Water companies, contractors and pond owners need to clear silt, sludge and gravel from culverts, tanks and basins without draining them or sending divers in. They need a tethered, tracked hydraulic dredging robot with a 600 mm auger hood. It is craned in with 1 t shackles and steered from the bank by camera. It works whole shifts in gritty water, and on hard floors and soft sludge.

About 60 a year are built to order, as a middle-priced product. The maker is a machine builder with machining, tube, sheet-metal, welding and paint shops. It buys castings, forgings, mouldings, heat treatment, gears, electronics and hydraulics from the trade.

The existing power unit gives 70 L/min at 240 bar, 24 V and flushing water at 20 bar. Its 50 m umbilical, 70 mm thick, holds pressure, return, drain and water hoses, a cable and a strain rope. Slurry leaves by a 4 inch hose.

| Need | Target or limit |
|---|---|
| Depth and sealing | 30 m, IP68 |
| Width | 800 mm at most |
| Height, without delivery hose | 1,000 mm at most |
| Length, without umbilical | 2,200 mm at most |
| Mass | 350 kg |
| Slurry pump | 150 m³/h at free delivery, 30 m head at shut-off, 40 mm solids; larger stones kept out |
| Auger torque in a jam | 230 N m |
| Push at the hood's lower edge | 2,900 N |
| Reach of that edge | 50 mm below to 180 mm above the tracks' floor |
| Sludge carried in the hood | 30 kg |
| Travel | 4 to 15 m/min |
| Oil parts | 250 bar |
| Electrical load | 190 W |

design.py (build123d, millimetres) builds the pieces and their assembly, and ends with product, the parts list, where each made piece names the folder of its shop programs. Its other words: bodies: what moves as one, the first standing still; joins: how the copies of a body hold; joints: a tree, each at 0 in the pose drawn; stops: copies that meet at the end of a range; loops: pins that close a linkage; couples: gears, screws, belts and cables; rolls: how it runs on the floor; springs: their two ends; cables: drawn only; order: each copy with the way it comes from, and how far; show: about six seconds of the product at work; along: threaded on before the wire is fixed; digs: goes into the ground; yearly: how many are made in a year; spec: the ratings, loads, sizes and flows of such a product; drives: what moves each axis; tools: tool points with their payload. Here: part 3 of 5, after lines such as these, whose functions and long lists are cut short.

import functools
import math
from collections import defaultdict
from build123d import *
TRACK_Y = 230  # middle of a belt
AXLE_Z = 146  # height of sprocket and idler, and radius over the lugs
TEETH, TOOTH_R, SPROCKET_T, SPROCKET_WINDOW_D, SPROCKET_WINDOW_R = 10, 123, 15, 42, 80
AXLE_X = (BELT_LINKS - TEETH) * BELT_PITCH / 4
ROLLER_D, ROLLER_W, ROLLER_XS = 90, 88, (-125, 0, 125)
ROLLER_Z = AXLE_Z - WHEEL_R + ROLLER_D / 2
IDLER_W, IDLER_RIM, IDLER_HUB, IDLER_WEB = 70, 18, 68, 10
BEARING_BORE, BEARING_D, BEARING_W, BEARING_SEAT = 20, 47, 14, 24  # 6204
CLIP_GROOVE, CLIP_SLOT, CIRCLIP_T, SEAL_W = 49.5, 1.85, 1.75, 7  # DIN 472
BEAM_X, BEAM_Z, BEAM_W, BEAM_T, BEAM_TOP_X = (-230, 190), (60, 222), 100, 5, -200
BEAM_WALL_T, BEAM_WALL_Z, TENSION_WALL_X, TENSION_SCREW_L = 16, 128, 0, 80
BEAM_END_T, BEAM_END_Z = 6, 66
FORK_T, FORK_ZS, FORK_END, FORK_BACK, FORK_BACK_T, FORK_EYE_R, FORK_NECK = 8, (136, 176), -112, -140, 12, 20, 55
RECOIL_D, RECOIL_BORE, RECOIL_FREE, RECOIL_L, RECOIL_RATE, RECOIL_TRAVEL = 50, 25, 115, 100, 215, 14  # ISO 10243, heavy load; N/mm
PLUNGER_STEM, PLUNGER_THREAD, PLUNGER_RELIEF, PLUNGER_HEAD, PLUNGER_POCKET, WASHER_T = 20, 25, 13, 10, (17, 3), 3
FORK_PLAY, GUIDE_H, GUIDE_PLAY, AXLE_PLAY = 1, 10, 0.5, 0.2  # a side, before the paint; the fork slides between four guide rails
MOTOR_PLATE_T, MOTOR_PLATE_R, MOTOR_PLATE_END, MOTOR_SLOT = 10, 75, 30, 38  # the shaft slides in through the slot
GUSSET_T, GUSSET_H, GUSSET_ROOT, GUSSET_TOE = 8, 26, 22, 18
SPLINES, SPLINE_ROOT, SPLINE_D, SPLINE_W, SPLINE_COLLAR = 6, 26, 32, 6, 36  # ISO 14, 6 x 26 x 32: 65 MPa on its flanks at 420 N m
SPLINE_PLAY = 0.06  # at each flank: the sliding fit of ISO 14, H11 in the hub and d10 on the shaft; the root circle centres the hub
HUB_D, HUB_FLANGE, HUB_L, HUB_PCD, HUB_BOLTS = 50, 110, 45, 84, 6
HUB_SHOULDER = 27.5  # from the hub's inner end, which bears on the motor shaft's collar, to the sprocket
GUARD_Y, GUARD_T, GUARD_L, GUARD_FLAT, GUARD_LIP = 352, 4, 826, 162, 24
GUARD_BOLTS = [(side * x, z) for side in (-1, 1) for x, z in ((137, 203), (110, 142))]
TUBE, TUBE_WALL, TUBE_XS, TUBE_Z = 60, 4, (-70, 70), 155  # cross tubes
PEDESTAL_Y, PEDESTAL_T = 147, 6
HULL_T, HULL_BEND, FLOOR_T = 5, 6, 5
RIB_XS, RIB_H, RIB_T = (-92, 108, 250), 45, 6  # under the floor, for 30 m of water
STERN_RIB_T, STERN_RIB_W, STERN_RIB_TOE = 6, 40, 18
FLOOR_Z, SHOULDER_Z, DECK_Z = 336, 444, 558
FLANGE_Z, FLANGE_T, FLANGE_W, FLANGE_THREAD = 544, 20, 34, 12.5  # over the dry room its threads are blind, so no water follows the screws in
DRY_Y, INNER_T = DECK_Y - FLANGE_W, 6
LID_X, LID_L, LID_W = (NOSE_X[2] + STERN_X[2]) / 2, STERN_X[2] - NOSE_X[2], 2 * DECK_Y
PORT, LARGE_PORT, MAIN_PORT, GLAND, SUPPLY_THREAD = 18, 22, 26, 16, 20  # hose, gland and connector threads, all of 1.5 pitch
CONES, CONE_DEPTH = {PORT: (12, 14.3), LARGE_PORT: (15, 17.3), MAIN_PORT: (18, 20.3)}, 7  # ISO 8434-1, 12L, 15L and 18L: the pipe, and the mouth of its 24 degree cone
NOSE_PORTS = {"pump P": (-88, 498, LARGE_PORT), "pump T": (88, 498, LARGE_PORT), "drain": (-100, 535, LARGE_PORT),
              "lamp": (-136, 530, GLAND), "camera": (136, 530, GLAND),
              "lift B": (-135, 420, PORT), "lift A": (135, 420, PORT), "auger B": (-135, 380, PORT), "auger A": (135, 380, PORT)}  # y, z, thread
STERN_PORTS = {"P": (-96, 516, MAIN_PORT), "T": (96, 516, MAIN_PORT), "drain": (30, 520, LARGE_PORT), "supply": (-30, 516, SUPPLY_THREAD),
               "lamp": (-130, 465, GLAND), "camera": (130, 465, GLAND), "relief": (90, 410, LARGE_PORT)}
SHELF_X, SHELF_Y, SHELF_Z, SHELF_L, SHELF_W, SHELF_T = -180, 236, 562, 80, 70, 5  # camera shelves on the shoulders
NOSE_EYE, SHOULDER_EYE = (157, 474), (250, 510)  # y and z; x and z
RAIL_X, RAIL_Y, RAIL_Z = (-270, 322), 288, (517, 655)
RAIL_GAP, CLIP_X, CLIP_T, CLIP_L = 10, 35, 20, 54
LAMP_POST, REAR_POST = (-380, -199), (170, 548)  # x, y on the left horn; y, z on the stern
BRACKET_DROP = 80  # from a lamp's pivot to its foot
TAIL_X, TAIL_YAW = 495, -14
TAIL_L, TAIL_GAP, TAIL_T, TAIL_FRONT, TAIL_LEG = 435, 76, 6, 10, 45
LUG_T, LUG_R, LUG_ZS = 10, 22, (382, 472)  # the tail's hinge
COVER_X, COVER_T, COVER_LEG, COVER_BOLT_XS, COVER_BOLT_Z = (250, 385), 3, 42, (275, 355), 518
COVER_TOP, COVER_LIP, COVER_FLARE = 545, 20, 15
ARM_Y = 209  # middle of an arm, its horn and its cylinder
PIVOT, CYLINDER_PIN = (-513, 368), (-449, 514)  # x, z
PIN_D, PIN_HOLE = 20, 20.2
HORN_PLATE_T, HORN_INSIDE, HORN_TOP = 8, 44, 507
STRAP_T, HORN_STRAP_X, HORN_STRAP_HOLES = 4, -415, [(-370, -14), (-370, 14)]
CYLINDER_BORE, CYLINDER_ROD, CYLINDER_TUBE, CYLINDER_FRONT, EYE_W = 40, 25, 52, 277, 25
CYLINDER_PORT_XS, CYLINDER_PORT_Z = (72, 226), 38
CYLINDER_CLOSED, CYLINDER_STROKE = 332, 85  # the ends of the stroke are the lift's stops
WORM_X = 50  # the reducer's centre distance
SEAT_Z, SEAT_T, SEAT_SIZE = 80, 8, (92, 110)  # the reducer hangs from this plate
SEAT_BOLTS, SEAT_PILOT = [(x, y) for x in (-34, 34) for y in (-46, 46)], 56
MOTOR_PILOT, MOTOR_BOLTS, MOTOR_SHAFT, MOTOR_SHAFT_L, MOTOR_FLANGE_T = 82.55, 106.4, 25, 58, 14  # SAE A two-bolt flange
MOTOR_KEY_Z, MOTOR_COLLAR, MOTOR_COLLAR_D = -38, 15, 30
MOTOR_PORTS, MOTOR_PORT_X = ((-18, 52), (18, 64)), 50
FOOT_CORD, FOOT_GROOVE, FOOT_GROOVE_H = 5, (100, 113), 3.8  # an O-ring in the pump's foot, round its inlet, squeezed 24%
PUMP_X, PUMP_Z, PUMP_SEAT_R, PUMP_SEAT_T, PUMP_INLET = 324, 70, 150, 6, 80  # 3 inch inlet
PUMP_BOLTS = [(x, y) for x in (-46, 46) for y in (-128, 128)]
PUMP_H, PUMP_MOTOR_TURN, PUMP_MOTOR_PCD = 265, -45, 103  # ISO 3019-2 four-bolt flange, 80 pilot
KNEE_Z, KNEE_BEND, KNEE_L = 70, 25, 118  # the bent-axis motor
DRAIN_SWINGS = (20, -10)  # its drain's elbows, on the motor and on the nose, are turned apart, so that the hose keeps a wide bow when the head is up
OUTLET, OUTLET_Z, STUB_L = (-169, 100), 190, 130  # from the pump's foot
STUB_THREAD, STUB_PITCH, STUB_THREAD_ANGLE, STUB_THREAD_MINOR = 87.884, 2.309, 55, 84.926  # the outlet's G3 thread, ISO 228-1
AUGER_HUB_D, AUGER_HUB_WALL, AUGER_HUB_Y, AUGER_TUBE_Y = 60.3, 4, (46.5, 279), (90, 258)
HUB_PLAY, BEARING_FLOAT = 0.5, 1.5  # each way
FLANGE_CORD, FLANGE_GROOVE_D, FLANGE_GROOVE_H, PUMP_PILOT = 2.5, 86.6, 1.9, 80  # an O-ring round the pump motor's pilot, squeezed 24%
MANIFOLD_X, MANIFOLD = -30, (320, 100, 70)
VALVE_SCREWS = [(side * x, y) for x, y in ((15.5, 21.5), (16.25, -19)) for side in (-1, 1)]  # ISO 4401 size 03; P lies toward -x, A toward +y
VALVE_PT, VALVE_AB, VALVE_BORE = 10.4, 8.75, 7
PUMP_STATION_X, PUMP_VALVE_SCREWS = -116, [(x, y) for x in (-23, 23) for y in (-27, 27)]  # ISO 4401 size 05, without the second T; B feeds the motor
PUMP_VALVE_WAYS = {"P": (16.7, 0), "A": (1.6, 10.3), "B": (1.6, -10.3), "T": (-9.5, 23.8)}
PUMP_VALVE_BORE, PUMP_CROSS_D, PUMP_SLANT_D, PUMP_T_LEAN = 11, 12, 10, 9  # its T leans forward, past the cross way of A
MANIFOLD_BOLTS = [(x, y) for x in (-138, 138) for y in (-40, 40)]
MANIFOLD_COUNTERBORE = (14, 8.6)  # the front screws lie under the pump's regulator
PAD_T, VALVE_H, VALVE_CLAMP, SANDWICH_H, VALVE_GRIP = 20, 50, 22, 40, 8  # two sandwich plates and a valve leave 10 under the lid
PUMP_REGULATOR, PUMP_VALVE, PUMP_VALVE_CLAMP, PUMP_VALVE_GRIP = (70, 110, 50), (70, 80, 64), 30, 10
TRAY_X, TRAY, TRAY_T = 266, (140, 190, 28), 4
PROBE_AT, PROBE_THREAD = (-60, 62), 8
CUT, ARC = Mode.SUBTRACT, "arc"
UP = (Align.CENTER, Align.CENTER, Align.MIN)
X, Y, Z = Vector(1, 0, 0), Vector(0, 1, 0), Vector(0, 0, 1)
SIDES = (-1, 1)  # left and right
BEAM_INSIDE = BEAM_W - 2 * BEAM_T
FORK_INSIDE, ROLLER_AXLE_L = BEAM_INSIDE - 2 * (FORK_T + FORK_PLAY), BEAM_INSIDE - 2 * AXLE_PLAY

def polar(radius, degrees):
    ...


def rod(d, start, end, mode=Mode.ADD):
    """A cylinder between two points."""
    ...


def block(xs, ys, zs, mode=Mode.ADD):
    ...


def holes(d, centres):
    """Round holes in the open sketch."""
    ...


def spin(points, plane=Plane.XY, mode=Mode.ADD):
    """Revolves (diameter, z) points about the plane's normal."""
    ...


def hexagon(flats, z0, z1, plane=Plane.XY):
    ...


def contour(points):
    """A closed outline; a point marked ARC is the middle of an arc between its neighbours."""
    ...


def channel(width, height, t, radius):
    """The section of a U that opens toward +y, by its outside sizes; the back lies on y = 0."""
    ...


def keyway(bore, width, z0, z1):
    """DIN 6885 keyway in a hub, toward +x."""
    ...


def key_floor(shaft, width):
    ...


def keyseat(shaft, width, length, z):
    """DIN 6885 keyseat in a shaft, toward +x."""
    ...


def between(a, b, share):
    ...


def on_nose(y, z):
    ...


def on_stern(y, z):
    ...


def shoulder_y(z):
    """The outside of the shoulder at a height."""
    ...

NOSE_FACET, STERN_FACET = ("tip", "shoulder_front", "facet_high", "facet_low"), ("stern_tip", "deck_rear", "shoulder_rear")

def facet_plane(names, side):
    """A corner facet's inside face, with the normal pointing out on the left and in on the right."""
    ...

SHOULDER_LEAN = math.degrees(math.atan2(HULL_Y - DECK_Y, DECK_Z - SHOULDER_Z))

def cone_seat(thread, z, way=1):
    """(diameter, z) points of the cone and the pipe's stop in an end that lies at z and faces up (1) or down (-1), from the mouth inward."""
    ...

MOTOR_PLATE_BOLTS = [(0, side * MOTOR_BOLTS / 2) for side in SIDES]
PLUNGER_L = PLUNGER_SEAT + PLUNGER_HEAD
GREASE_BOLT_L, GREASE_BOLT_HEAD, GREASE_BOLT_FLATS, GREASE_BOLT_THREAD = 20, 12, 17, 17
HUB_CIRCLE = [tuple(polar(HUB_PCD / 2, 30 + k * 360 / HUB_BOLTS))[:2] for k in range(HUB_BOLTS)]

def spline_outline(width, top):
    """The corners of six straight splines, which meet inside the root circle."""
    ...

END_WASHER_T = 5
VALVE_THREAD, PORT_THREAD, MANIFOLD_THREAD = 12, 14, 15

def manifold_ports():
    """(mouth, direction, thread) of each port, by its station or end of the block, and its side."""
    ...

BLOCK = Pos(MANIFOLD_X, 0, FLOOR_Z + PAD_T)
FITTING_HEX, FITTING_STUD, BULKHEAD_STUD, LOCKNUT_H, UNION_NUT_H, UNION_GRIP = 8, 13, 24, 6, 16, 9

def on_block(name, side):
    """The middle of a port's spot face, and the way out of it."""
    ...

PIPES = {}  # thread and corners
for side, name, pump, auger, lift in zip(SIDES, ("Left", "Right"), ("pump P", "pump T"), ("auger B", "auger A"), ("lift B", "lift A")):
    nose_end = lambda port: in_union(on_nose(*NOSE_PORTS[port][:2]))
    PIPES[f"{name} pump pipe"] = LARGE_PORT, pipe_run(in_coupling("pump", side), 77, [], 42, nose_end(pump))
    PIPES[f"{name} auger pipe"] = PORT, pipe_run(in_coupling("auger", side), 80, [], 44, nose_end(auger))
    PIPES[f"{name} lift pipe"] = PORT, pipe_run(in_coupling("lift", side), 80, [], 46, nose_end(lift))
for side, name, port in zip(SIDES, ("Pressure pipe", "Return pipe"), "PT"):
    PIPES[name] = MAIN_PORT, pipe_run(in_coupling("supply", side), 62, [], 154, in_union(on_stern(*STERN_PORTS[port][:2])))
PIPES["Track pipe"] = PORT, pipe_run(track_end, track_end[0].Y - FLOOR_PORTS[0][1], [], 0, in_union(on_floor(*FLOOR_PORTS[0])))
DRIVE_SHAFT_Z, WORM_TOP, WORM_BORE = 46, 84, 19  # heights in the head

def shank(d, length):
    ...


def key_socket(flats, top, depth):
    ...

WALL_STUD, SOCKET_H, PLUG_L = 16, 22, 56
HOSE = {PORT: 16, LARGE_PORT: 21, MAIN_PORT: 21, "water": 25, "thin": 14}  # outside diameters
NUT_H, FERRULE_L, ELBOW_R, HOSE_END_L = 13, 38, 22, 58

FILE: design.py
ELBOW_REACH, ELBOW_H, LONG_ELBOW_H = ELBOW_R + 6 + FERRULE_L, NUT_H + 6 + ELBOW_R, 100


def ferrule(hose, end, way):
    """The crimped sleeve that ends at a point."""
    spin([(0, -FERRULE_L), (hose + 2, -FERRULE_L), (hose + 6, 3 - FERRULE_L), (hose + 6, 0), (0, 0)], Plane(Vector(end), z_dir=way))


def make_hose_end(size, stud, elbow=0):
    """A crimped hose end, straight or bent at the height elbow. Without a stud it has a swivel nut, and a 24 degree cone with an O-ring."""
    hose, thread = HOSE[size], LARGE_PORT if size == "water" else size
    pipe, tip = 0.72 * hose, (ELBOW_REACH, 0, elbow)
    with BuildPart() as end:
        with BuildLine() as way:
            if elbow:
                FilletPolyline((0, 0, -stud), (0, 0, elbow), tip, radius=ELBOW_R)
            else:
                Line((0, 0, -stud), (0, 0, HOSE_END_L))
        with BuildSketch(Plane.XY.offset(-stud)):
            Circle(pipe / 2)
        sweep(path=way.line)
        hexagon(thread + 6, 0 if stud else -12, NUT_H if stud else 8)
        ferrule(hose, *((tip, X) if elbow else (Z * HOSE_END_L, Z)))
        if stud:
            shank(thread, stud)
        else:
            rod(thread, -Z * 12, (0, 0, 0), CUT)
            (mouth, top), (seat, low) = cone_seat(thread, 0)[:2]
            spin([(mouth - 0.1, top), (seat - 0.1, low), (seat - 3, low), (seat - 3, top)])
        with BuildSketch(Plane.XY.offset(-stud)):
            Circle(pipe / 2 - 2)
        sweep(path=way.line, mode=CUT)
    return end.part


BANJO_MOUTH = (24 + FERRULE_L, 0, 12)


def make_banjo():
    with BuildPart() as banjo:
        spin([(0, 0), (24, 0), (30, 6), (30, 18), (24, 24), (0, 24)])
        hexagon(24, 24, 33)
        shank(PORT, 11)
        rod(11, (0, 0, BANJO_MOUTH[2]), (30, 0, BANJO_MOUTH[2]))
        ferrule(HOSE["thin"], BANJO_MOUTH, X)
        rod(7, (0, 0, BANJO_MOUTH[2]), BANJO_MOUTH, CUT)
        rod(9, -Z * 11, Z * 18, CUT)
    return banjo.part


TEE_ARM, TEE_RISE, TEE_BRANCH = 72, 46, polar(1, 62)
TEE_MOUTHS = [(X * TEE_ARM, X), (-X * TEE_ARM, -X), (Z * TEE_RISE + TEE_BRANCH * 54, TEE_BRANCH)]


def make_hose_tee():
    """A forged tee with three swivel ends; the one on the branch is bent, and takes the thicker hose."""
    with BuildPart() as tee:
        with BuildLine() as branch:
            FilletPolyline((0, 0, 0), Z * TEE_RISE, TEE_MOUTHS[2][0], radius=14)
        with BuildSketch():
            Circle(5.5)
        sweep(path=branch.line)
        Box(20, 18, 20)
        rod(13, -X * 40, X * 40)
        for way in (X, -X, Z):
            hexagon(20, 16, 30, Plane((0, 0, 0), z_dir=way))
        for size, (end, way) in zip(("thin", "thin", PORT), TEE_MOUTHS):
            ferrule(HOSE[size], end, way)
        with BuildSketch():
            Circle(3)
        sweep(path=branch.line, mode=CUT)
        rod(7, -X * TEE_ARM, X * TEE_ARM, CUT)
    return tee.part


FITTING_TOP, FITTING_FLATS, UNION_NUT_FLATS = FITTING_HEX + FITTING_STUD, {PORT: 24, LARGE_PORT: 27, MAIN_PORT: 32}, {PORT: 22, LARGE_PORT: 27, MAIN_PORT: 32}

def make_pipe_coupling(thread, stud=12):
    """ISO 8434-1; with the long stud it is a bulkhead union, and has a cone at each end."""
    stud_thread = thread if stud == BULKHEAD_STUD else min(thread, LARGE_PORT)  # 18L couplings have the stud of 15L
    with BuildPart() as body:
        hexagon(FITTING_FLATS[stud_thread], 0, FITTING_HEX)
        rod(thread, Z * FITTING_HEX, Z * FITTING_TOP)
        shank(stud_thread, stud)
        foot = cone_seat(thread, -stud, -1) if stud == BULKHEAD_STUD else [(CONES[thread][0] - 3, -stud)]
        spin([(0, -stud), *foot, *cone_seat(thread, FITTING_TOP)[::-1], (0, FITTING_TOP)], mode=CUT)
    return body.part


def make_union_nut(thread):
    """With its captive cutting ring; the stud's end lies on z = 0, and the pipe leaves toward +z."""
    with BuildPart() as nut:
        hexagon(UNION_NUT_FLATS[thread], -UNION_GRIP, UNION_NUT_H - UNION_GRIP)
        rod(thread, -Z * UNION_GRIP, (0, 0, 0), CUT)
        Hole(CONES[thread][0] / 2 + 0.03)
    return nut.part


def make_screw_plug():  # DIN 908
    with BuildPart() as plug:
        Cylinder(11.5, 4, align=UP)
        shank(PORT, 12)
        key_socket(8, 4, 7)
    return plug.part


def make_nozzle():
    with BuildPart() as nozzle:
        hexagon(14, 0, 9)
        spin([(0, 9), (11, 9), (11, 18), (7, 25), (0, 25)])
        shank(10, 8)
        Hole(1.5)
    return nozzle.part


# ================================================================ valves: ISO 4401 size 03, and size 05 for the pump; the spool runs along y
COIL_Y, COIL_LEAD_Z, PUMP_LEAD_Z = 88, 48, 58  # the coils have moulded-in leads, and no plug stands on them


def valve_face(height):
    for x, y in VALVE_SCREWS:
        rod(5.5, (x, y, 0), (x, y, height), CUT)


VALVE_WAYS = [(side * VALVE_PT, 0) for side in SIDES] + [(0, side * VALVE_AB) for side in SIDES]


def make_valve():
    """With a solenoid at each end."""
    with BuildPart() as valve:
        Box(46, 72, VALVE_H, align=UP)
        for side in SIDES:
            rod(44, (0, side * 36, VALVE_H / 2), (0, side * 102, VALVE_H / 2))
            rod(26, (0, side * 36, VALVE_H / 2), (0, side * 114, VALVE_H / 2))
            block((-7, 7), (side * COIL_Y - 14, side * COIL_Y + 14), (VALVE_H / 2, COIL_LEAD_Z + 4))
        valve_face(VALVE_H)
        for x, y in VALVE_SCREWS:
            rod(9.5, (x, y, VALVE_CLAMP), (x, y, VALVE_H), CUT)
        for x, y in VALVE_WAYS:
            rod(VALVE_BORE, (x, y, 0), (x, y, 18), CUT)
    return valve.part


def make_sandwich(length, ends=SIDES):
    """With a cartridge at each of the ends."""
    with BuildPart() as plate:
        Box(46, length, SANDWICH_H, align=UP)
        for side in ends:
            hexagon(24, length / 2, length / 2 + 12, Plane(Z * SANDWICH_H / 2, X, Y * side))
        valve_face(SANDWICH_H)
        with Locations(*VALVE_WAYS):
            Hole(VALVE_BORE / 2)
    return plate.part


def make_pump_valve():
    """Its solenoid points to the left."""
    _, length, height = PUMP_VALVE
    with BuildPart() as valve:
        Box(*PUMP_VALVE, align=UP)
        rod(50, (0, -length / 2, height / 2), (0, -102, height / 2))
        rod(26, (0, -length / 2, height / 2), (0, -114, height / 2))
        block((-7, 7), (-COIL_Y - 14, -COIL_Y + 14), (height / 2, PUMP_LEAD_Z + 4))
        with Locations(*[(x, y, height) for x, y in PUMP_VALVE_SCREWS]):
            CounterBoreHole(3.3, 5.5, height - PUMP_VALVE_CLAMP)
        for x, y in PUMP_VALVE_WAYS.values():
            rod(PUMP_VALVE_BORE, (x, y, 0), (x, y, 24), CUT)
    return valve.part


def make_pump_regulator():
    """Its cartridge and setting screw point to the right."""
    _, length, height = PUMP_REGULATOR
    with BuildPart() as plate:
        Box(*PUMP_REGULATOR, align=UP)
        hexagon(32, length / 2, length / 2 + 20, Plane(Z * height / 2, X, Y))
        rod(10, (0, length / 2, height / 2), (0, length / 2 + 40, height / 2))
        with Locations(*PUMP_VALVE_SCREWS):
            Hole(3.3)
        with Locations(*PUMP_VALVE_WAYS.values()):
            Hole(PUMP_VALVE_BORE / 2)
    return plate.part


# ================================================================ orbital motors: the flange's face lies on z = 0, the shaft points to -z
def make_orbital_motor(length, collar):
    with BuildPart() as case:
        with BuildSketch() as flange:
            Circle(48)
            with Locations(*MOTOR_PLATE_BOLTS):
                Circle(12)
            make_hull()
            holes(13.5, MOTOR_PLATE_BOLTS)
        extrude(amount=MOTOR_FLANGE_T)
        joints = [p for z in (length - 44, length - 22) for p in ((104, z - 1), (102, z), (104, z + 1))]
        spin([(0, -6), (MOTOR_PILOT - 2, -6), (MOTOR_PILOT, -5), (MOTOR_PILOT, 0), (80, 0), (80, 49), (90, 56), (90, 82), (104, 84), *joints, (104, length - 4), (98, length), (0, length)])
        block((0, MOTOR_PORT_X), (-33, 33), (36, 80))
        for k in range(7):
            hexagon(14, length, length + 7, Plane(polar(36, k * 360 / 7)))
        hexagon(17, length, length + 5)
        for y, z in MOTOR_PORTS:
            rod(PORT, (MOTOR_PORT_X, y, z), (MOTOR_PORT_X - PORT_THREAD, y, z), CUT)
        spin([(0, -6), (collar + 0.2, -6), (collar + 0.2, 10), (44.2, 10), (44.2, 76), (0, 76)], mode=CUT)
    return case.part


def orbital_shaft(d, collar):
    spin([(0, -MOTOR_SHAFT_L), (d - 1, -MOTOR_SHAFT_L), (d - 0.02, 0.5 - MOTOR_SHAFT_L), (d - 0.02, -MOTOR_COLLAR),
          (collar + 0.1, -MOTOR_COLLAR), (collar + 0.1, 10.1), (44.1, 10.1), (44.1, 75.9), (0, 75.9)])
    rod(8, -Z * MOTOR_SHAFT_L, Z * (18 - MOTOR_SHAFT_L), CUT)


def make_keyed_shaft():
    with BuildPart() as shaft:
        orbital_shaft(MOTOR_SHAFT, MOTOR_COLLAR_D)
        keyseat(MOTOR_SHAFT, 8, 32, MOTOR_KEY_Z)
    return shaft.part


def make_splined_shaft():
    with BuildPart() as shaft:
        orbital_shaft(SPLINE_D, SPLINE_COLLAR)
        with BuildSketch(Plane.XY.offset(-MOTOR_SHAFT_L)):
            Circle(SPLINE_D)
            Circle(SPLINE_ROOT / 2 - 0.02, mode=CUT)
            Polygon(*spline_outline(SPLINE_W - SPLINE_PLAY, SPLINE_D / 2 + 1), align=None, mode=CUT)
        extrude(amount=MOTOR_SHAFT_L - MOTOR_COLLAR, mode=CUT)
    return shaft.part


# ================================================================ worm reducer, size 50, in the head's frame
WHEEL_AXIS, WORM_AXIS = Plane((0, 0, 0), X, -Y), Plane((WORM_X, 0, 0))
WHEEL_BEARING, WORM_BEARING, WORM_BEARING_ZS = (40, 68, 15), (30, 47, 9), (-54, 46)  # 6008 and 6906
# At each end of the hollow shaft an oil seal and a 10 bar water seal stand back to back on a shoulder of the case, with grease between them
WHEEL_BEARING_Y, WHEEL_SEAL, WHEEL_SHOULDER, WHEEL_SHOULDER_D, WORM_SEAL_Z = 13, (40, 62), (35.5, 37), 48, 78
SHROUD_Y, SHROUD_BORE = 53, 47


def make_reducer_case():
    with BuildPart() as case:
        with BuildSketch(Plane.XZ):
            with Locations((-4, 2)):
                RectangleRounded(108, 124, 24)
        extrude(amount=36, both=True)
        with BuildSketch(Plane.YZ.offset(-64)):  # the cover in front, with its four ears
            RectangleRounded(72, 108, 26)
            with GridLocations(68, 96, 2, 2):
                Circle(10)
        extrude(amount=12)
        with BuildSketch(Plane.YZ.offset(-64)):
            RectangleRounded(68, 104, 30)
        extrude(amount=-4, taper=30)
        for y in (-34, 34):
            for z in (-48, 48):
                hexagon(10, 0, 4, Plane((-64, y, z), z_dir=-X))
        for y in (-24, -12, 0, 12, 24):  # cooling fins
            block((-44, 2), (y - 1.5, y + 1.5), (50, 78))
        cover = [(104, 35), (102, 36), (104, 37), (104, 41), (80, 41), (74, 44), (70, SHROUD_Y - 1.5), (67, SHROUD_Y), (0, SHROUD_Y)]  # each ends in a shroud round the auger's hub
        spin(cover + [(d, -z) for d, z in cover[::-1]], WHEEL_AXIS)
        for side in SIDES:
            for k in range(6):
                at = polar(46, 30 + 60 * k)
                hexagon(10, 40, 45, Plane((at.X, 0, at.Y), z_dir=Y * side))
        spin([(0, -64), (66, -64), (66, SEAT_Z - 12), (SEAT_PILOT, SEAT_Z - 12), (SEAT_PILOT, SEAT_Z + 6), (0, SEAT_Z + 6)], WORM_AXIS)
        with BuildSketch(Plane((WORM_X, 0, SEAT_Z))):
            RectangleRounded(*SEAT_SIZE, 8)
            holes(8, SEAT_BOLTS)
        extrude(amount=-12)
        (_, outer, width), seal, inner = WHEEL_BEARING, WHEEL_SEAL[1], WHEEL_BEARING_Y
        half = [(88, inner - 1), (seal, inner - 1), (seal, inner), (outer, inner), (outer, inner + width), (seal, inner + width),
                (seal, WHEEL_SHOULDER[0]), *[(WHEEL_SHOULDER_D, y) for y in WHEEL_SHOULDER], (seal, WHEEL_SHOULDER[1]), (seal, 45), (SHROUD_BORE, 45), (SHROUD_BORE, SHROUD_Y), (0, SHROUD_Y)]
        spin(half + [(d, -z) for d, z in half[::-1]], WHEEL_AXIS, CUT)
        spin([(0, -56), (42, -56), (42, -54), (47, -54), (47, -45), (40, -45), (40, 46), (47, 46), (47, 55), (42, 55), (42, WORM_SEAL_Z), (47, WORM_SEAL_Z), (47, SEAT_Z + 6), (0, SEAT_Z + 6)], WORM_AXIS, CUT)
    return case.part


def make_reducer_wheel():
    with BuildPart() as wheel:
        half = [(76, 10), (48, 10), (48, WHEEL_BEARING_Y), (39.95, WHEEL_BEARING_Y), (39.95, AUGER_HUB_Y[0] - HUB_PLAY), (25, AUGER_HUB_Y[0] - HUB_PLAY)]
        spin(half + [(d, -z) for d, z in half[::-1]])
        keyway(25, 8, -50, 50)
    return wheel.part


def make_reducer_worm():
    with BuildPart() as worm:
        spin([(0, -54), (29.95, -54), (29.95, -45), (35, -45), (35, -38), (23, -30), (23, 30), (35, 38), (35, 46), (29.95, 46), (29.95, WORM_TOP), (WORM_BORE, WORM_TOP), (WORM_BORE, 44), (0, 44)])
        keyway(WORM_BORE, 6, 46, WORM_TOP)
    return worm.part


# ================================================================ slurry pump, from its foot
VOLUTE_Z, IMPELLER_R, IMPELLER_Z, VANES = (12, 104), 95, 56, 3  # a 40 mm ball passes the nut and the vanes
PUMP_BEARING, PUMP_BEARING_ZS, PUMP_KEY_Z, PUMP_KEY_L = (30, 62, 16), (155, 205), 71, 28  # 6206
PUMP_MOTOR_SCREWS = [tuple(polar(PUMP_MOTOR_PCD / 2, 45 + 90 * k))[:2] for k in range(4)]


def spiral(first, last):
    """The volute's outline: it widens from the cutwater round to the outlet."""
    with BuildSketch() as outline:
        with BuildLine():
            curve = Spline(*[polar(between(first, last, k / 8), 130 + 40 * k) for k in range(9)])
            Line(curve @ 1, curve @ 0)
        make_face()
    return outline.sketch


def make_pump_casing():
    middle, (x, y) = sum(VOLUTE_Z) / 2, OUTLET
    with BuildPart() as casing:
        low, high = VOLUTE_Z
        loft([spiral(120 - less, 147 - less).moved(Pos(0, 0, z)) for z, less in ((low, 0), (high - 14, 0), (high - 5, 3), (high, 10))], ruled=True)
        Cylinder(PUMP_SEAT_R - 1, VOLUTE_Z[0] + 2, align=UP)
        with BuildLine() as outlet:
            FilletPolyline((0, y, middle), (x, y, middle), (x, y, OUTLET_Z), radius=60)
        with BuildSketch(Plane((0, y, middle), z_dir=X)):
            Circle(43)
        sweep(path=outlet.line)
        rod(102, (x, y, OUTLET_Z - 34), (x, y, OUTLET_Z))
        extrude(spiral(104, 138).moved(Pos(0, 0, 20)), 76, mode=CUT)
        with BuildSketch(Plane((0, y, middle), z_dir=X)):
            Circle(36)
        sweep(path=outlet.line, mode=CUT)
        rod(STUB_THREAD, (x, y, OUTLET_Z - 28), (x, y, OUTLET_Z), CUT)
        spin([(0, 0), (PUMP_INLET, 0), (PUMP_INLET, 10), (PUMP_INLET + 22, 21), (0, 21)], mode=CUT)
        spin([(FOOT_GROOVE[0], 0), (FOOT_GROOVE[1], 0), (FOOT_GROOVE[1], FOOT_GROOVE_H), (FOOT_GROOVE[0], FOOT_GROOVE_H)], mode=CUT)
        rod(196, Z * 90, Z * VOLUTE_Z[1], CUT)
        for u, v in PUMP_BOLTS:
            rod(10, (u, v, 0), (u, v, 17), CUT)
    return casing.part


def make_pump_housing():
    """Back plate, seal chamber and bearing column."""
    top = PUMP_H
    with BuildPart() as housing:
        spin([(0, 88), (195.9, 88), (195.9, 104), (232, 104), (232, 118), (180, 120), (176, 142), (138, 146), (134, 166), (100, 172), (96, top - 20), (0, top - 20)])
        for k in range(6):
            hexagon(16, 118, 126, Plane(polar(104, 60 * k)))
        for k in range(4):
            with BuildSketch(Plane.XZ.rotated((0, 0, PUMP_MOTOR_TURN + 90 * k))):
                Polygon((40, 140), (84, 140), (50, top - 18), (40, top - 18), align=None)
            extrude(amount=4, both=True)
        with BuildSketch(Plane.XY.offset(top).rotated((0, 0, PUMP_MOTOR_TURN))):
            RectangleRounded(102, 102, 11)
        extrude(amount=-36)
        for x, y in PUMP_MOTOR_SCREWS:
            at = Vector(x, y).rotate(Axis.Z, PUMP_MOTOR_TURN)
            rod(8, at + Z * top, at + Z * (top - 18), CUT)
        spin([(0, 88), (70, 88), (70, 130), (50, 130), (50, 140), (32, 140), (32, 152), (56, 152), (56, 155), (62, 155), (62, 171), (56, 171),
              (56, 205), (62, 205), (62, 221), (56, 221), (56, top - 10), (PUMP_PILOT, top - 10),
              (PUMP_PILOT, top - FLANGE_GROOVE_H), (FLANGE_GROOVE_D, top - FLANGE_GROOVE_H), (FLANGE_GROOVE_D, top), (0, top)], mode=CUT)
    return housing.part


def make_impeller():
    with BuildPart() as impeller:
        spin([(24, IMPELLER_Z), (40, IMPELLER_Z), (50, 78), (2 * IMPELLER_R, 78), (2 * IMPELLER_R, 86), (24, 86)])
        with BuildSketch(Plane.XY.offset(22)):
            for k in range(VANES):
                at = lambda r, a: tuple(polar(r, a + k * 360 / VANES))[:2]
                add(contour([at(40, 0), (*at(66, -48), ARC), at(IMPELLER_R - 1, -82), at(IMPELLER_R - 1, -71), (*at(69, -40), ARC), at(46, 5)]))
        extrude(amount=57)
        keyway(24, 8, IMPELLER_Z, 86)
    return impeller.part


def make_pump_shaft():
    with BuildPart() as shaft:
        spin([(0, IMPELLER_Z - 17), (16, IMPELLER_Z - 17), (16, IMPELLER_Z), (24, IMPELLER_Z), (24, 86), (29.95, 86), (29.95, 171), (37, 171), (37, 205), (29.95, 205), (29.95, 222), (36, 222), (36, PUMP_H - 12), (20, PUMP_H - 12), (20, 220), (0, 220)])
        keyseat(24, 8, PUMP_KEY_L, PUMP_KEY_Z)
        keyway(20, 6, 223, PUMP_H)
    return shaft.part


def make_face_seal():
    """The turning half of the mechanical seal: carbide ring, spring and cup."""
    with BuildPart() as seal:
        coils = [p for z in range(92, 116, 5) for p in ((38, z), (48, z + 1), (48, z + 3), (38, z + 4))]
        spin([(29.95, 86), (50, 86), (50, 90), (38, 90), *coils, (38, 118), (48, 118), (48, 126), (42, 126), (42, 129.95), (29.95, 129.95)])
    return seal.part


KNEE = Pos(0, 0, KNEE_Z) * Rot(0, KNEE_BEND, 0)
PISTON_PORTS = [KNEE * Pos(0, side * 19, KNEE_L) for side in SIDES]
DRAIN_PORT = KNEE * Pos(-45, 0, 42) * Rot(0, -90, 0)
PISTON_KEY_Z = -27


def make_piston_motor():
    """Bent-axis motor; it bends toward +x."""
    bent = Plane(KNEE)
    with BuildPart() as case:
        with BuildSketch(Plane.XY.offset(14)):
            Circle(44)
        with BuildSketch(Plane.XY.offset(45)):
            Circle(44)
        with BuildSketch(Plane(Pos(0, 0, KNEE_Z) * Rot(0, KNEE_BEND / 2, 0))):
            Circle(44.5)
        with BuildSketch(bent.offset(35)):
            Circle(42)
        with BuildSketch(bent.offset(KNEE_L - 44)):
            Circle(39)
        loft()
        with BuildSketch():
            RectangleRounded(102, 102, 11)
            holes(9, PUMP_MOTOR_SCREWS)
        extrude(amount=15)
        rod(PUMP_PILOT - 0.05, -Z * 8, (0, 0, 0))
        with BuildSketch(bent.offset(KNEE_L)):  # the port block, with a plug in each side
            RectangleRounded(74, 82, 16)
        extrude(amount=-48)
        for side in SIDES:
            plug = Plane(KNEE * Pos(0, side * 41, KNEE_L - 25) * Rot(-90 * side, 0, 0))
            spin([(0, -2), (44, -2), (40, 2), (30, 2), (30, 5), (28, 6), (0, 6)], plug)
            with BuildSketch(plug.offset(6)):
                RegularPolygon(5, 6, major_radius=False)
            extrude(amount=-5, mode=CUT)
            with BuildSketch(Plane(KNEE * Rot(0, 0, side * 45) * Pos(0, side * 30, 28) * Rot(-90 * side, 0, 0))):  # a cast rib
                SlotOverall(56, 12, rotation=90)
            extrude(amount=16, taper=8)
        drain = Plane(DRAIN_PORT)
        rod(34, drain.origin, drain.origin - drain.z_dir * 16)
        for port in (*PISTON_PORTS, DRAIN_PORT):
            rod(LARGE_PORT, port.position, port.position - Plane(port).z_dir * PORT_THREAD, CUT)
        spin([(0, -8), (25.1, -8), (25.1, 6), (56.1, 6), (56.1, 56), (0, 56)], mode=CUT)
    return case.part


def make_piston_shaft():
    with BuildPart() as shaft:
        spin([(0, -43), (19.98, -43), (19.98, -11), (25, -11), (25, 6.1), (56, 6.1), (56, 55.9), (0, 55.9)])
        keyseat(20, 6, 25, PISTON_KEY_Z)
    return shaft.part


# ================================================================ lift cylinder: the rear pin lies along y, the rod points to +x
BORE_XS = (42, 232)


def cylinder_eye(x, way):
    rod(40, (x, -EYE_W / 2, 0), (x, EYE_W / 2, 0))
    block((x, x + way * 26), (-EYE_W / 2, EYE_W / 2), (-16, 16))
    rod(PIN_D + 0.05, (x, -EYE_W, 0), (x, EYE_W, 0), CUT)


def make_cylinder_barrel():
    tube, front = CYLINDER_TUBE, CYLINDER_FRONT
    with BuildPart() as barrel:
        spin([(0, 25), (tube - 6, 25), (tube, 28), (tube, 40), (tube + 3, 43), (tube, 46), (tube, front - 9), (tube - 2, front - 8), (tube, front - 7), (tube, front - 1), (tube - 2, front), (0, front)], Plane.YZ)
        cylinder_eye(0, 1)
        for x in CYLINDER_PORT_XS:
            spin([(0, 10), (34, 10), (34, 26), (28, 30), (28, CYLINDER_PORT_Z), (0, CYLINDER_PORT_Z)], Plane((x, 0, 0)))
            rod(PORT, (x, 0, CYLINDER_PORT_Z), (x, 0, CYLINDER_PORT_Z - 12), CUT)
            rod(6, (x, 0, 0), (x, 0, CYLINDER_PORT_Z), CUT)
        spin([(0, BORE_XS[0]), *[(CYLINDER_BORE, x) for x in BORE_XS], (CYLINDER_ROD + 0.1, BORE_XS[1]), (CYLINDER_ROD + 0.1, front), (0, front)], Plane.YZ, CUT)
    return barrel.part


def make_cylinder_rod():
    """Drawn closed, in the barrel's frame; a stop tube before the piston sets the stroke."""
    back, stop = BORE_XS[0], BORE_XS[1] - CYLINDER_STROKE
    with BuildPart() as ram:
        spin([(0, back), (26, back), (26, 76), (CYLINDER_BORE - 0.1, 76), (CYLINDER_BORE - 0.1, 106), (33, 106), (33, stop), (CYLINDER_ROD - 0.1, stop),
              (CYLINDER_ROD - 0.1, CYLINDER_CLOSED - 22), (0, CYLINDER_CLOSED - 22)], Plane.YZ)
        cylinder_eye(CYLINDER_CLOSED, -1)
    return ram.part


# ================================================================ lamps and cameras: the pivot lies along y, they look along +z
LAMP, CAMERA = (125, 96, 28, -40), (86, 66, 50, -30)  # bezel, body, front and back
LEDS = [tuple(polar(30, 60 * k))[:2] for k in range(6)] + [tuple(polar(11, 30 + 120 * k))[:2] for k in range(3)]
LED_RING = [tuple(polar(21, 45 * k))[:2] for k in range(8)]


def make_housing(size):
    bezel, body, front, back = size
    with BuildPart() as housing:
        spin([(0, back), (body - 14, back), (body, back + 7), (body, front - 14), (bezel, front - 12), (bezel, front - 6.5), (bezel - 2, front - 6), (bezel, front - 5.5), (bezel, front - 1),
              (bezel - 2, front), (body - 4, front), (body - 10, front - 4), (body - 10, front - 12), (0, front - 12)])
        rod(16, (0, -body / 2 - 4, 0), (0, body / 2 + 4, 0))
        hexagon(17, back - 12, back)
        for k in range(6):
            at = polar((bezel + body) / 4, 30 + 60 * k)
            rod(6, at + Z * front, at + Z * (front - 2), CUT)
        for side in SIDES:
            rod(6, (0, side * (body / 2 + 4), 0), (0, side * (body / 2 - 7), 0), CUT)
    return housing.part


def make_window(size, lenses, d):
    """The dark face behind the glass, with an opening for each lens."""
    with BuildPart() as face:
        with BuildSketch(Plane.XY.offset(size[2] - 10)):
            Circle(size[1] / 2 - 5)
            holes(d, lenses)
        extrude(amount=4)
    return face.part


def make_lenses(size, lenses, d):
    with BuildPart() as optics:
        rod(size[1] - 10, Z * (size[2] - 12), Z * (size[2] - 10))
        for x, y in lenses:
            spin([(0, -1), (d, -1), (d, 4), (0.6 * d, 6), (0, 6.5)], Plane((x, y, size[2] - 10)))
    return optics.part


def make_stirrup(size):
    """The swivel bracket; its foot lies on z = 0."""
    width = size[1] + 14
    with BuildPart() as stirrup:
        with BuildSketch(Plane.YZ):
            add(channel(width, BRACKET_DROP + 12, 3, 8))
        extrude(amount=12, both=True)
        rod(6.6, (0, -width, BRACKET_DROP), (0, width, BRACKET_DROP), CUT)
        for y, d in ((0, 9), (-20, 5.5), (20, 5.5)):
            rod(d, (0, y, 0), (0, y, 3), CUT)
    return stirrup.part


# ================================================================ where each copy lies, what holds it, and when it goes in
places, bodies, joins, joints, couples, loops, cables, order = defaultdict(list), defaultdict(list), [], [], [], [], [], []
NAME = {-1: "left", 1: "right"}
ORIGIN = Location()


def copy(piece, place, body="frame"):
    places[piece].append(place)
    bodies[body].append(f"{piece}-{len(places[piece])}")
    return bodies[body][-1]


def copies(piece, shape):
    return [place * shape for place in places[piece]]


def listed(v):
    return [round(c, 4) for c in v]


def at(point, way, x=None):
    """A place whose z points along way."""
    return Location(Plane(Vector(point), x, way) if x else Plane(Vector(point), z_dir=way))


def upright(y, t):
    """For a plate drawn in x and z, centred on y."""
    return Pos(0, y + t / 2, 0) * Rot(90, 0, 0)


def crosswise(x):
    """For a plate drawn in y and z, from x rearward."""
    return Location(Plane.YZ.offset(x))


def put(steps, names, way=None, travel=60, frame=ORIGIN, then=()):
    """One step of the assembly; then: further moves on its way out, in the product's frame."""
    steps.append({"put": [names] if isinstance(names, str) else list(names)})
    if then:
        steps[-1]["path"] = [listed(move) for move in (turn(frame, way * travel), *then)]
    elif way:
        steps[-1] |= {"from": listed(turn(frame, way)), "travel": travel}


def turn(place, way):
    return (place * Pos(way)).position - place.position


def fit(steps, piece, place, body="frame", travel=60, then=()):
    """A copy that goes in against its own z."""
    name = copy(piece, place, body)
    put(steps, name, Z, travel, place, then)
    return name


def join(name, others, how="weld"):
    joins.extend([name, other, how] for other in ([others] if isinstance(others, str) else others))


def weld(steps, piece, place, to, way, travel=60, body="frame", frame=ORIGIN):
    """All seams are MAG fillet or corner welds; those of the hull, the water pipes, the suction box and the drive tube run all round, and close the corner reliefs."""
    name = copy(piece, frame * place, body)
    put(steps, name, way, travel, frame)
    join(name, to)
    return name


def group(name, steps, way, travel, into=order, frame=ORIGIN, then=()):
    into.append({"group": name, "steps": steps})
    put(into, "@" + name, way, travel, frame, then)


def hinge(name, on, place, way, **more):
    joints.append({"name": name, "type": "hinge", "on": on, "moves": name, "at": listed(place.position), "axis": listed(way), **more})


def key(steps, width, length, shaft, place, z, on, body):
    name = copy(f"Key {width}x{length}", place * Pos(key_floor(shaft, width), 0, z) * Rot(0, 90, 0), body)
    put(steps, name, X, 20, place)
    join(name, on, "press")
    return name


# ---------------------------------------------------------------- chassis and hull, one weldment
floor = copy("Floor", Pos(0, 0, FLOOR_Z - FLOOR_T))
put(order, floor)
for x in sorted({x for x, y in MANIFOLD_BOLTS}):
    weld(order, "Manifold pad", Pos(MANIFOLD_X + x, 0, FLOOR_Z), floor, Z)
stern_rib = weld(order, "Stern rib", upright(0, STERN_RIB_T), floor, Z)
TRAY_TOP = Pos(TRAY_X, 0, FLOOR_Z + TRAY[2])
weld(order, "Board tray", TRAY_TOP, floor, Z)
pedestals = [weld(order, "Pedestal", upright(side * PEDESTAL_Y, PEDESTAL_T), floor, -Z) for side in SIDES]
for x in RIB_XS:
    weld(order, "Floor rib", Pos(0, 0, FLOOR_Z - FLOOR_T - RIB_H / 2) * crosswise(x - RIB_T / 2), [floor, *pedestals], -Z)
tubes = [weld(order, "Cross tube", Pos(x, 0, TUBE_Z) * Rot(90, 0, 0), pedestals, -Y, 400) for x in TUBE_XS]
for side in SIDES:
    steps, unit = [], Pos(0, side * TRACK_Y, 0)
    inner = copy("Inner beam plate", unit * upright(-side * (BEAM_W - BEAM_T) / 2, BEAM_T))
    put(steps, inner)
    top = weld(steps, "Beam top", unit * Pos(0, 0, BEAM_Z[1] - BEAM_T), inner, Z)
    walls = [weld(steps, piece, unit * crosswise(x), [inner, top], Y * side) for piece, x in (("Beam wall", TENSION_WALL_X), ("Beam end", BEAM_X[1] - BEAM_END_T))]
    outer = weld(steps, "Outer beam plate", unit * upright(side * (BEAM_W - BEAM_T) / 2, BEAM_T), [top, *walls], Y * side)
    for plate, k in ((inner, -side), (outer, side)):
        for z in (FORK_ZS[0] - GUIDE_PLAY - GUIDE_H, FORK_ZS[1] + GUIDE_PLAY):
            weld(steps, "Fork guide", unit * Pos(0, 0, z) * upright(k * (BEAM_INSIDE - FORK_T) / 2, FORK_T), plate, -X, 160)
    plate = weld(steps, "Motor plate", Pos(AXLE_X, 0, AXLE_Z) * upright(side * (TRACK_Y - BEAM_W / 2 + MOTOR_PLATE_T / 2), MOTOR_PLATE_T), [inner, walls[1]], X)
    for k in SIDES:
        corner = Vector(BEAM_X[1], side * (MOTOR_PLATE_T - BEAM_W / 2), AXLE_Z + k * (MOTOR_PLATE_R - GUSSET_T / 2) - side * GUSSET_T / 2)
        weld(steps, "Motor gusset", unit * at(corner, Z * side, X), [plate, walls[1], outer, *[top] * (k > 0)], X)
    for x, z in GUARD_BOLTS:
        weld(steps, "Guard spacer", unit * at((x, side * BEAM_W / 2, z), Y * side), outer, Y * side)
    group(f"{NAME[side]} track frame", steps, Y * side, 150)
    join(inner, tubes)

inner_walls = [weld(order, "Inner wall", upright(side * (DRY_Y + INNER_T / 2), INNER_T), floor, Z) for side in SIDES]
nose = weld(order, "Nose", ORIGIN, [floor, *inner_walls], -X)
stern = weld(order, "Stern", ORIGIN, [floor, stern_rib, *inner_walls], X)
flange = weld(order, "Lid flange", Pos(LID_X, 0, FLANGE_Z), [nose, stern, stern_rib, *inner_walls], Z)
sides = {side: weld(order, f"{NAME[side].title()} side", ORIGIN, [floor, flange], Y * side) for side in SIDES}
for wall in (nose, stern):
    join(wall, sides.values())
for side in SIDES:
    for piece, names, wall in (("Nose facet", NOSE_FACET, nose), ("Stern facet", STERN_FACET, stern)):
        face = Location(facet_plane(names, -1))
        if side > 0:  # the same plate, turned over
            mirrored = lambda v: Vector(v.X, -v.Y, v.Z)
            plane = Plane(face)
            face = at(mirrored(plane.origin + plane.z_dir * HULL_T), -mirrored(plane.z_dir), mirrored(plane.x_dir))
        weld(order, piece, face, [wall, sides[side]], turn(face, Z) * -side)

for side in SIDES:
    y = side * ARM_Y
    plates = [weld(order, "Horn plate", upright(y + k * (HORN_INSIDE + HORN_PLATE_T) / 2, HORN_PLATE_T), nose, -X, 150) for k in SIDES]
    weld(order, "Horn web", Pos(CYLINDER_PIN[0] - 9, y, 432) * Rot(0, 90, 0), plates, -X, 100)
    strap = weld(order, "Horn strap", Pos(0, y, HORN_TOP - STRAP_T), plates, Z)
    if side < 0:
        FRONT_POST = Pos(*LAMP_POST, HORN_TOP)
        weld(order, "Lamp post", FRONT_POST, strap, Z)
    shelf = weld(order, "Shelf", Pos(SHELF_X, side * SHELF_Y, SHELF_Z) * Rot(0, 0, 90 - 90 * side), sides[side], Z)
    x = SHELF_X - SHELF_L / 2
    weld(order, "Shelf gusset", crosswise(x) if side > 0 else Pos(x + SHELF_T, 0, 0) * Rot(0, 0, 180) * crosswise(0), [shelf, sides[side]], -X)
REAR_POSTS = {side: Location(on_stern(side * REAR_POST[0], REAR_POST[1])) for side in SIDES}
for place in REAR_POSTS.values():
    weld(order, "Lamp post", place, stern, turn(place, Z))
lugs = [weld(order, piece, Pos(TAIL_X, 0, z), stern, X) for piece, z in zip(("Lower lug", "Upper lug"), LUG_ZS)]

for side in SIDES:
    foot = on_nose(side * NOSE_EYE[0], NOSE_EYE[1])
    weld(order, "Lifting eye", Location(foot) * Rot(90, 0, 0), nose, foot.z_dir)
foot = at((SHOULDER_EYE[0], shoulder_y(SHOULDER_EYE[1]), SHOULDER_EYE[1]), X, -Z) * Rot(0, 0, SHOULDER_LEAN)
weld(order, "Lifting eye", foot, sides[1], turn(foot, Y))
clips = {side: at((CLIP_X - side * CLIP_T / 2, side * RAIL_Y, RAIL_Z[0]), X * side, Y * side) * Rot(0, 0, SHOULDER_LEAN) for side in SIDES}
saddles = {side: weld(order, "Rail clip", clip, sides[side], turn(clip, X)) for side, clip in clips.items()}

# ---------------------------------------------------------------- tail
TAIL = Pos(TAIL_X, 0, 0) * Rot(0, 0, TAIL_YAW)
steps = []
cheek = copy("Tail side", TAIL * upright(-(TAIL_GAP + TAIL_T) / 2, TAIL_T), "tail")
put(steps, cheek)
knuckles = [weld(steps, "Tail knuckle", Pos(0, 0, z), cheek, Y, body="tail", frame=TAIL) for z in (LUG_ZS[0] + LUG_T, LUG_ZS[1] - LUG_T - 1)]
other = weld(steps, "Right tail side", upright((TAIL_GAP + TAIL_T) / 2, TAIL_T), knuckles, Y, body="tail", frame=TAIL)
group("tail", steps, X, 100, frame=TAIL)
fit(order, "Tail pin", Pos(TAIL_X, 0, LUG_ZS[0]), travel=130)
fit(order, "Pin nut", at((TAIL_X, 0, LUG_ZS[0]), -Z), travel=30)
fit(order, "Tail cover", TAIL * Pos(COVER_X[0], 0, COVER_TOP), "tail")
for side in SIDES:
    for x in COVER_BOLT_XS:
        fit(order, "Cover bolt", TAIL * at((x, side * (TAIL_GAP / 2 + TAIL_T + COVER_T), COVER_BOLT_Z), Y * side), "tail", 20)
TAIL_SWING = math.degrees(math.acos(LUG_R / math.hypot(TAIL_GAP / 2, TAIL_FRONT)) - math.atan2(TAIL_FRONT, TAIL_GAP / 2))
hinge("tail", "frame", Pos(TAIL_X, 0, LUG_ZS[1]), Z, range=[round(side * TAIL_SWING - TAIL_YAW, 1) for side in SIDES], holds_by="load")
stops = [{"joint": "tail", "at": end, "between": [plate, lugs[1]]} for end, plate in zip(joints[-1]["range"], (cheek, other))]


# ---------------------------------------------------------------- track units
def bearing(steps, place, housing, turning, shaft, fixed, way):
    """Pressed on its shaft, and into a housing unless it floats."""
    rings = [copy("Bearing outer ring", place, turning), copy("Bearing inner ring", place, fixed)]
    put(steps, rings, way, 50, place)
    if housing:
        join(rings[0], housing, "press")
    join(rings[1], shaft, "press")


def wheel(name, piece, place, shift, width, axle_piece, length, on="frame"):
    """A roller or idler with its axle, bearings, circlips and seals, built aside."""
    steps = []
    shell = copy(piece, place * Pos(0, 0, shift), name)
    put(steps, shell)
    spindle = fit(steps, axle_piece, place * Pos(0, 0, -length / 2), on, 100)
    for face in (place, place * Rot(180, 0, 0)):
        seat = face * Pos(0, 0, width / 2 - BEARING_SEAT)
        bearing(steps, seat, shell, name, spindle, on, Z)
        join(fit(steps, "Circlip", seat * Pos(0, 0, BEARING_W), name, 20), shell, "snap")
        join(fit(steps, "Wheel seal", seat * Pos(0, 0, BEARING_W + CIRCLIP_T), name, 20), shell, "press")
    hinge(name, on, place, -Y)
    return steps, shell


def axle_bolts(steps, centre, out, width, on="frame"):
    fit(steps, "Bolt M10x20", at(centre - out * width / 2, -out), on, 22)
    fit(steps, "Grease bolt", at(centre + out * (width / 2 - GREASE_BOLT_L), out), on, 22)
    fit(steps, "Grease nipple", at(centre + out * (width / 2 + GREASE_BOLT_HEAD), out), on, 10)


def fitting(piece, place, body="frame", steps=order, travel=40, then=()):
    """Screws a hose end in, and gives the place where its hose leaves."""
    fit(steps, piece, place, body, *((13, [turn(place, -X * 60), Z * 100]) if piece == "Long hose elbow" else (travel, then)))
    if "elbow" in piece:
        return mouth(place, body, (ELBOW_REACH, 0, LONG_ELBOW_H if "Long" in piece else ELBOW_H), X)
    return mouth(place, body, Z * HOSE_END_L, Z)


def mouth(place, body, point, way):
    return [body, listed((place * Pos(point)).position), listed(turn(place, way))]


travel_ports, drives, springs = {}, [], []
for side in SIDES:
    out, y, track = Y * side, side * TRACK_Y, f"{NAME[side]} track"
    steps, wheels = [], []
    screw = at((FORK_BACK + RECOIL_L + PLUNGER_HEAD - PLUNGER_POCKET[1] + TENSION_SCREW_L, y, AXLE_Z), X)
    put(steps, copy("Tension screw", screw))
    put(steps, copy("Tension nut", at((TENSION_WALL_X + BEAM_WALL_T, y, AXLE_Z), X)), -X, 70)
    group(f"{NAME[side]} tensioner", steps, X, 55, then=[-Z * 130])
    for k, x in enumerate(ROLLER_XS):
        name = f"{NAME[side]} roller {k + 1}"
        steps, shell = wheel(name, "Roller", at((x, y, ROLLER_Z), out, X), -ROLLER_W / 2, ROLLER_W, "Roller axle", ROLLER_AXLE_L)
        group(name, steps, -Z, 100)
        wheels.append((name, shell))
        axle_bolts(order, Vector(x, y, ROLLER_Z), out, BEAM_W)

    name, recoil, seat = f"{NAME[side]} idler", f"{NAME[side]} recoil", at((FORK_BACK, y, AXLE_Z), X)
    joints.append({"name": recoil, "type": "slide", "on": "frame", "moves": recoil, "at": listed(seat.position), "axis": listed(X), "range": [0, RECOIL_TRAVEL]})
    steps, shell = wheel(name, "Idler", at((-AXLE_X, y, AXLE_Z), out, X), 0, IDLER_W, "Idler axle", FORK_INSIDE, recoil)
    wheels.append((name, shell))
    fork = []
    back = copy("Fork back", Pos(0, y, 0) * crosswise(FORK_BACK - FORK_BACK_T), recoil)
    put(fork, back)
    for k in SIDES:
        weld(fork, "Fork cheek", Pos(-AXLE_X, 0, AXLE_Z) * upright(y + k * (FORK_INSIDE + FORK_T) / 2, FORK_T), back, Y * k, body=recoil)
    spring = fit(fork, "Recoil spring", seat)
    plunger = fit(fork, "Recoil plunger", seat * Pos(0, 0, -FORK_BACK_T - PLUNGER_THREAD), travel=PLUNGER_L)
    washer = fit(fork, "Washer M16", seat * at(-Z * FORK_BACK_T, -Z), travel=30)
    fit(fork, "Nut M16", seat * at(-Z * (FORK_BACK_T + WASHER_T), -Z), travel=30)
    springs.append({"copy": spring, "from": [recoil, listed(seat.position)], "to": ["frame", listed(seat.position + X * RECOIL_L)]})
    stops += [{"joint": recoil, "at": end, "between": [back, other]} for end, other in ((0, washer), (RECOIL_TRAVEL, plunger))]
    group(f"{NAME[side]} fork", fork, X, 150, steps)
    axle_bolts(steps, Vector(-AXLE_X, y, AXLE_Z), out, FORK_INSIDE + 2 * FORK_T, recoil)
    group(name, steps, -X, 215)  # the belt's pull keeps the plunger on its tension screw

    # orbital motor, 250 cm3: its shaft carries the sprocket, and its ports face forward
    motor = at((AXLE_X, side * (TRACK_Y - BEAM_W / 2), AXLE_Z), -out, -X)
    steps = []
    case, shaft = copy("Travel motor", motor), copy("Travel motor shaft", motor, track)
    put(steps, [case, shaft])
    travel_ports[side] = [fitting("Hose end", motor * at((MOTOR_PORT_X, v, z), X), steps=steps) for v, z in MOTOR_PORTS]
    group(f"{NAME[side]} travel motor", steps, -out, 7, then=[X * 260])
    for u, v in MOTOR_PLATE_BOLTS:
        fit(order, "Screw M12x40", motor * at((u, v, -MOTOR_PLATE_T), -Z))
        fit(order, "Nut M12", motor * Pos(u, v, MOTOR_FLANGE_T), travel=17, then=[turn(motor, Y * v * 0.7), X * 120])
    hub = motor * at(-Z * (BEAM_W / 2 - SPROCKET_T / 2 - HUB_SHOULDER), -Z, X)
    fit(order, "Sprocket hub", hub, track)
    sprocket = fit(order, "Sprocket", hub * Pos(0, 0, HUB_SHOULDER), track)
    for u, v in HUB_CIRCLE:
        fit(order, "Screw M10x25", hub * Pos(u, v, HUB_SHOULDER + SPROCKET_T), track)
    fit(order, "End washer", hub * Pos(0, 0, HUB_L), track)
    fit(order, "Screw M8x20", hub * Pos(0, 0, HUB_L + END_WASHER_T), track)
    hinge(track, "frame", Pos(AXLE_X, y, AXLE_Z), -Y)
    drives.append({"joint": track, "by": [case, shaft], "rated": 350, "peak": 420, "speed": 135, "brake": False})  # 17 m/min

    belt = copy("Track belt", Pos(0, y, AXLE_Z))
    order.append({"put": [belt], "in_place": "wound"})  # an endless belt, levered on from the side with the idler run back
    couples += [{"follows": name, "drive": track, "between": [shell, sprocket], "belt": belt} for name, shell in wheels]
    fit(order, "Guard", at((0, side * GUARD_Y, AXLE_Z), out, X * -side))
    for x, z in GUARD_BOLTS:
        fit(order, "Guard bolt", at((x, side * (GUARD_Y + GUARD_T), z), out), travel=30)


# ---------------------------------------------------------------- through the hull's walls, and inside it
def sized(piece, thread):
    return piece if thread == PORT else f"{'Main' if thread == MAIN_PORT else 'Large'} {piece.lower()}"


def hatch(place):
    """From a place inside the hull some way toward the middle, and up through the lid's opening."""
    return [Vector(LID_X - place.position.X, -place.position.Y / 2) * 0.4, Z * 300]


def through_wall(wall, piece, nut, t=HULL_T, travel=30, then=()):
    """A fitting that goes in from outside, and its nut."""
    inside = wall * Pos(0, 0, -t) * Rot(180, 0, 0)
    fit(order, piece, wall, travel=travel, then=then)
    fit(order, nut, inside, travel=22, then=hatch(inside * Pos(0, 0, 22)))


def hose_on(wall, thread, piece="Bulkhead end", **way_in):
    return fitting(sized(piece, thread), wall * Pos(0, 0, FITTING_TOP), **way_in)


def hose_within(wall):
    inside = wall * at(-Z * BULKHEAD_STUD, -Z)
    return fitting("Large bulkhead end", inside, travel=14, then=hatch(inside))


def pipe(name, place, path):
    """A pipe goes in with both its nuts."""
    (thread, points), steps = PIPES[name], []
    put(steps, copy(name, place))
    for end, corner in (points[:2], points[:-3:-1]):
        way = (corner - end).normalized()
        put(steps, copy(sized("Union nut", thread), place * at(end + way * CONE_DEPTH, way)), -way, 20, place)
    group(f"{name.lower()} {len(places[name])}", steps, path[0].normalized(), path[0].length, then=path[1:])


def union(wall, thread, aside, t=HULL_T, travel=BULKHEAD_STUD + 2, then=()):
    """The locknut is held behind the wall, and the union goes through both onto its pipe."""
    inside = wall * Pos(0, 0, -t) * Rot(180, 0, 0)
    put(order, copy(sized("Locknut", thread), inside), aside[0].normalized(), aside[0].length, then=[*aside[1:], Z * 300])
    fit(order, sized("Bulkhead union", thread), wall, travel=travel, then=then)


NOSE_WALL = {name: Location(on_nose(y, z)) for name, (y, z, thread) in NOSE_PORTS.items()}
STERN_WALL = {name: Location(on_stern(y, z)) for name, (y, z, thread) in STERN_PORTS.items()}
nose_ports, stern_ports, floor_ports = {}, {}, []
for walls, ports in ((NOSE_WALL, nose_ports), (STERN_WALL, stern_ports)):
    for name in ("lamp", "camera"):
        through_wall(walls[name], "Gland", "Gland nut")
        ports[name] = mouth(walls[name], "frame", Z * 25, Z), mouth(walls[name], "frame", -Z * WALL_STUD, -Z)
    through_wall(walls["drain"], "Large bulkhead union", "Large locknut")
nose_ports["drain"] = hose_on(NOSE_WALL["drain"] * Rot(0, 0, DRAIN_SWINGS[1]), LARGE_PORT, "Bulkhead elbow")
stern_ports["drain"] = hose_on(STERN_WALL["drain"], LARGE_PORT)
through_wall(STERN_WALL["relief"], "Hull relief valve", "Large locknut")
through_wall(STERN_WALL["supply"], "Supply socket", "Socket nut")
fit(order, "Supply plug", STERN_WALL["supply"] * Pos(0, 0, SOCKET_H), travel=30)

steps = []
put(steps, copy("Manifold", BLOCK))
for (name, side), (_, _, thread) in manifold_ports().items():
    fit(steps, "Screw plug" if name == "plug" else sized("Pipe coupling", MAIN_PORT if name == "supply" else thread), at(*on_block(name, side)), travel=30)
group("manifold", steps, Z, 230)
for x, y in MANIFOLD_BOLTS:
    fit(order, "Screw M8x80", BLOCK * Pos(x, y, MANIFOLD[2] - MANIFOLD_COUNTERBORE[1]), travel=140)
PROBE = TRAY_TOP * Pos(*PROBE_AT, 0)
fit(order, "Leak probe", PROBE, travel=250)
OFF_STUD = UNION_GRIP + 0.5
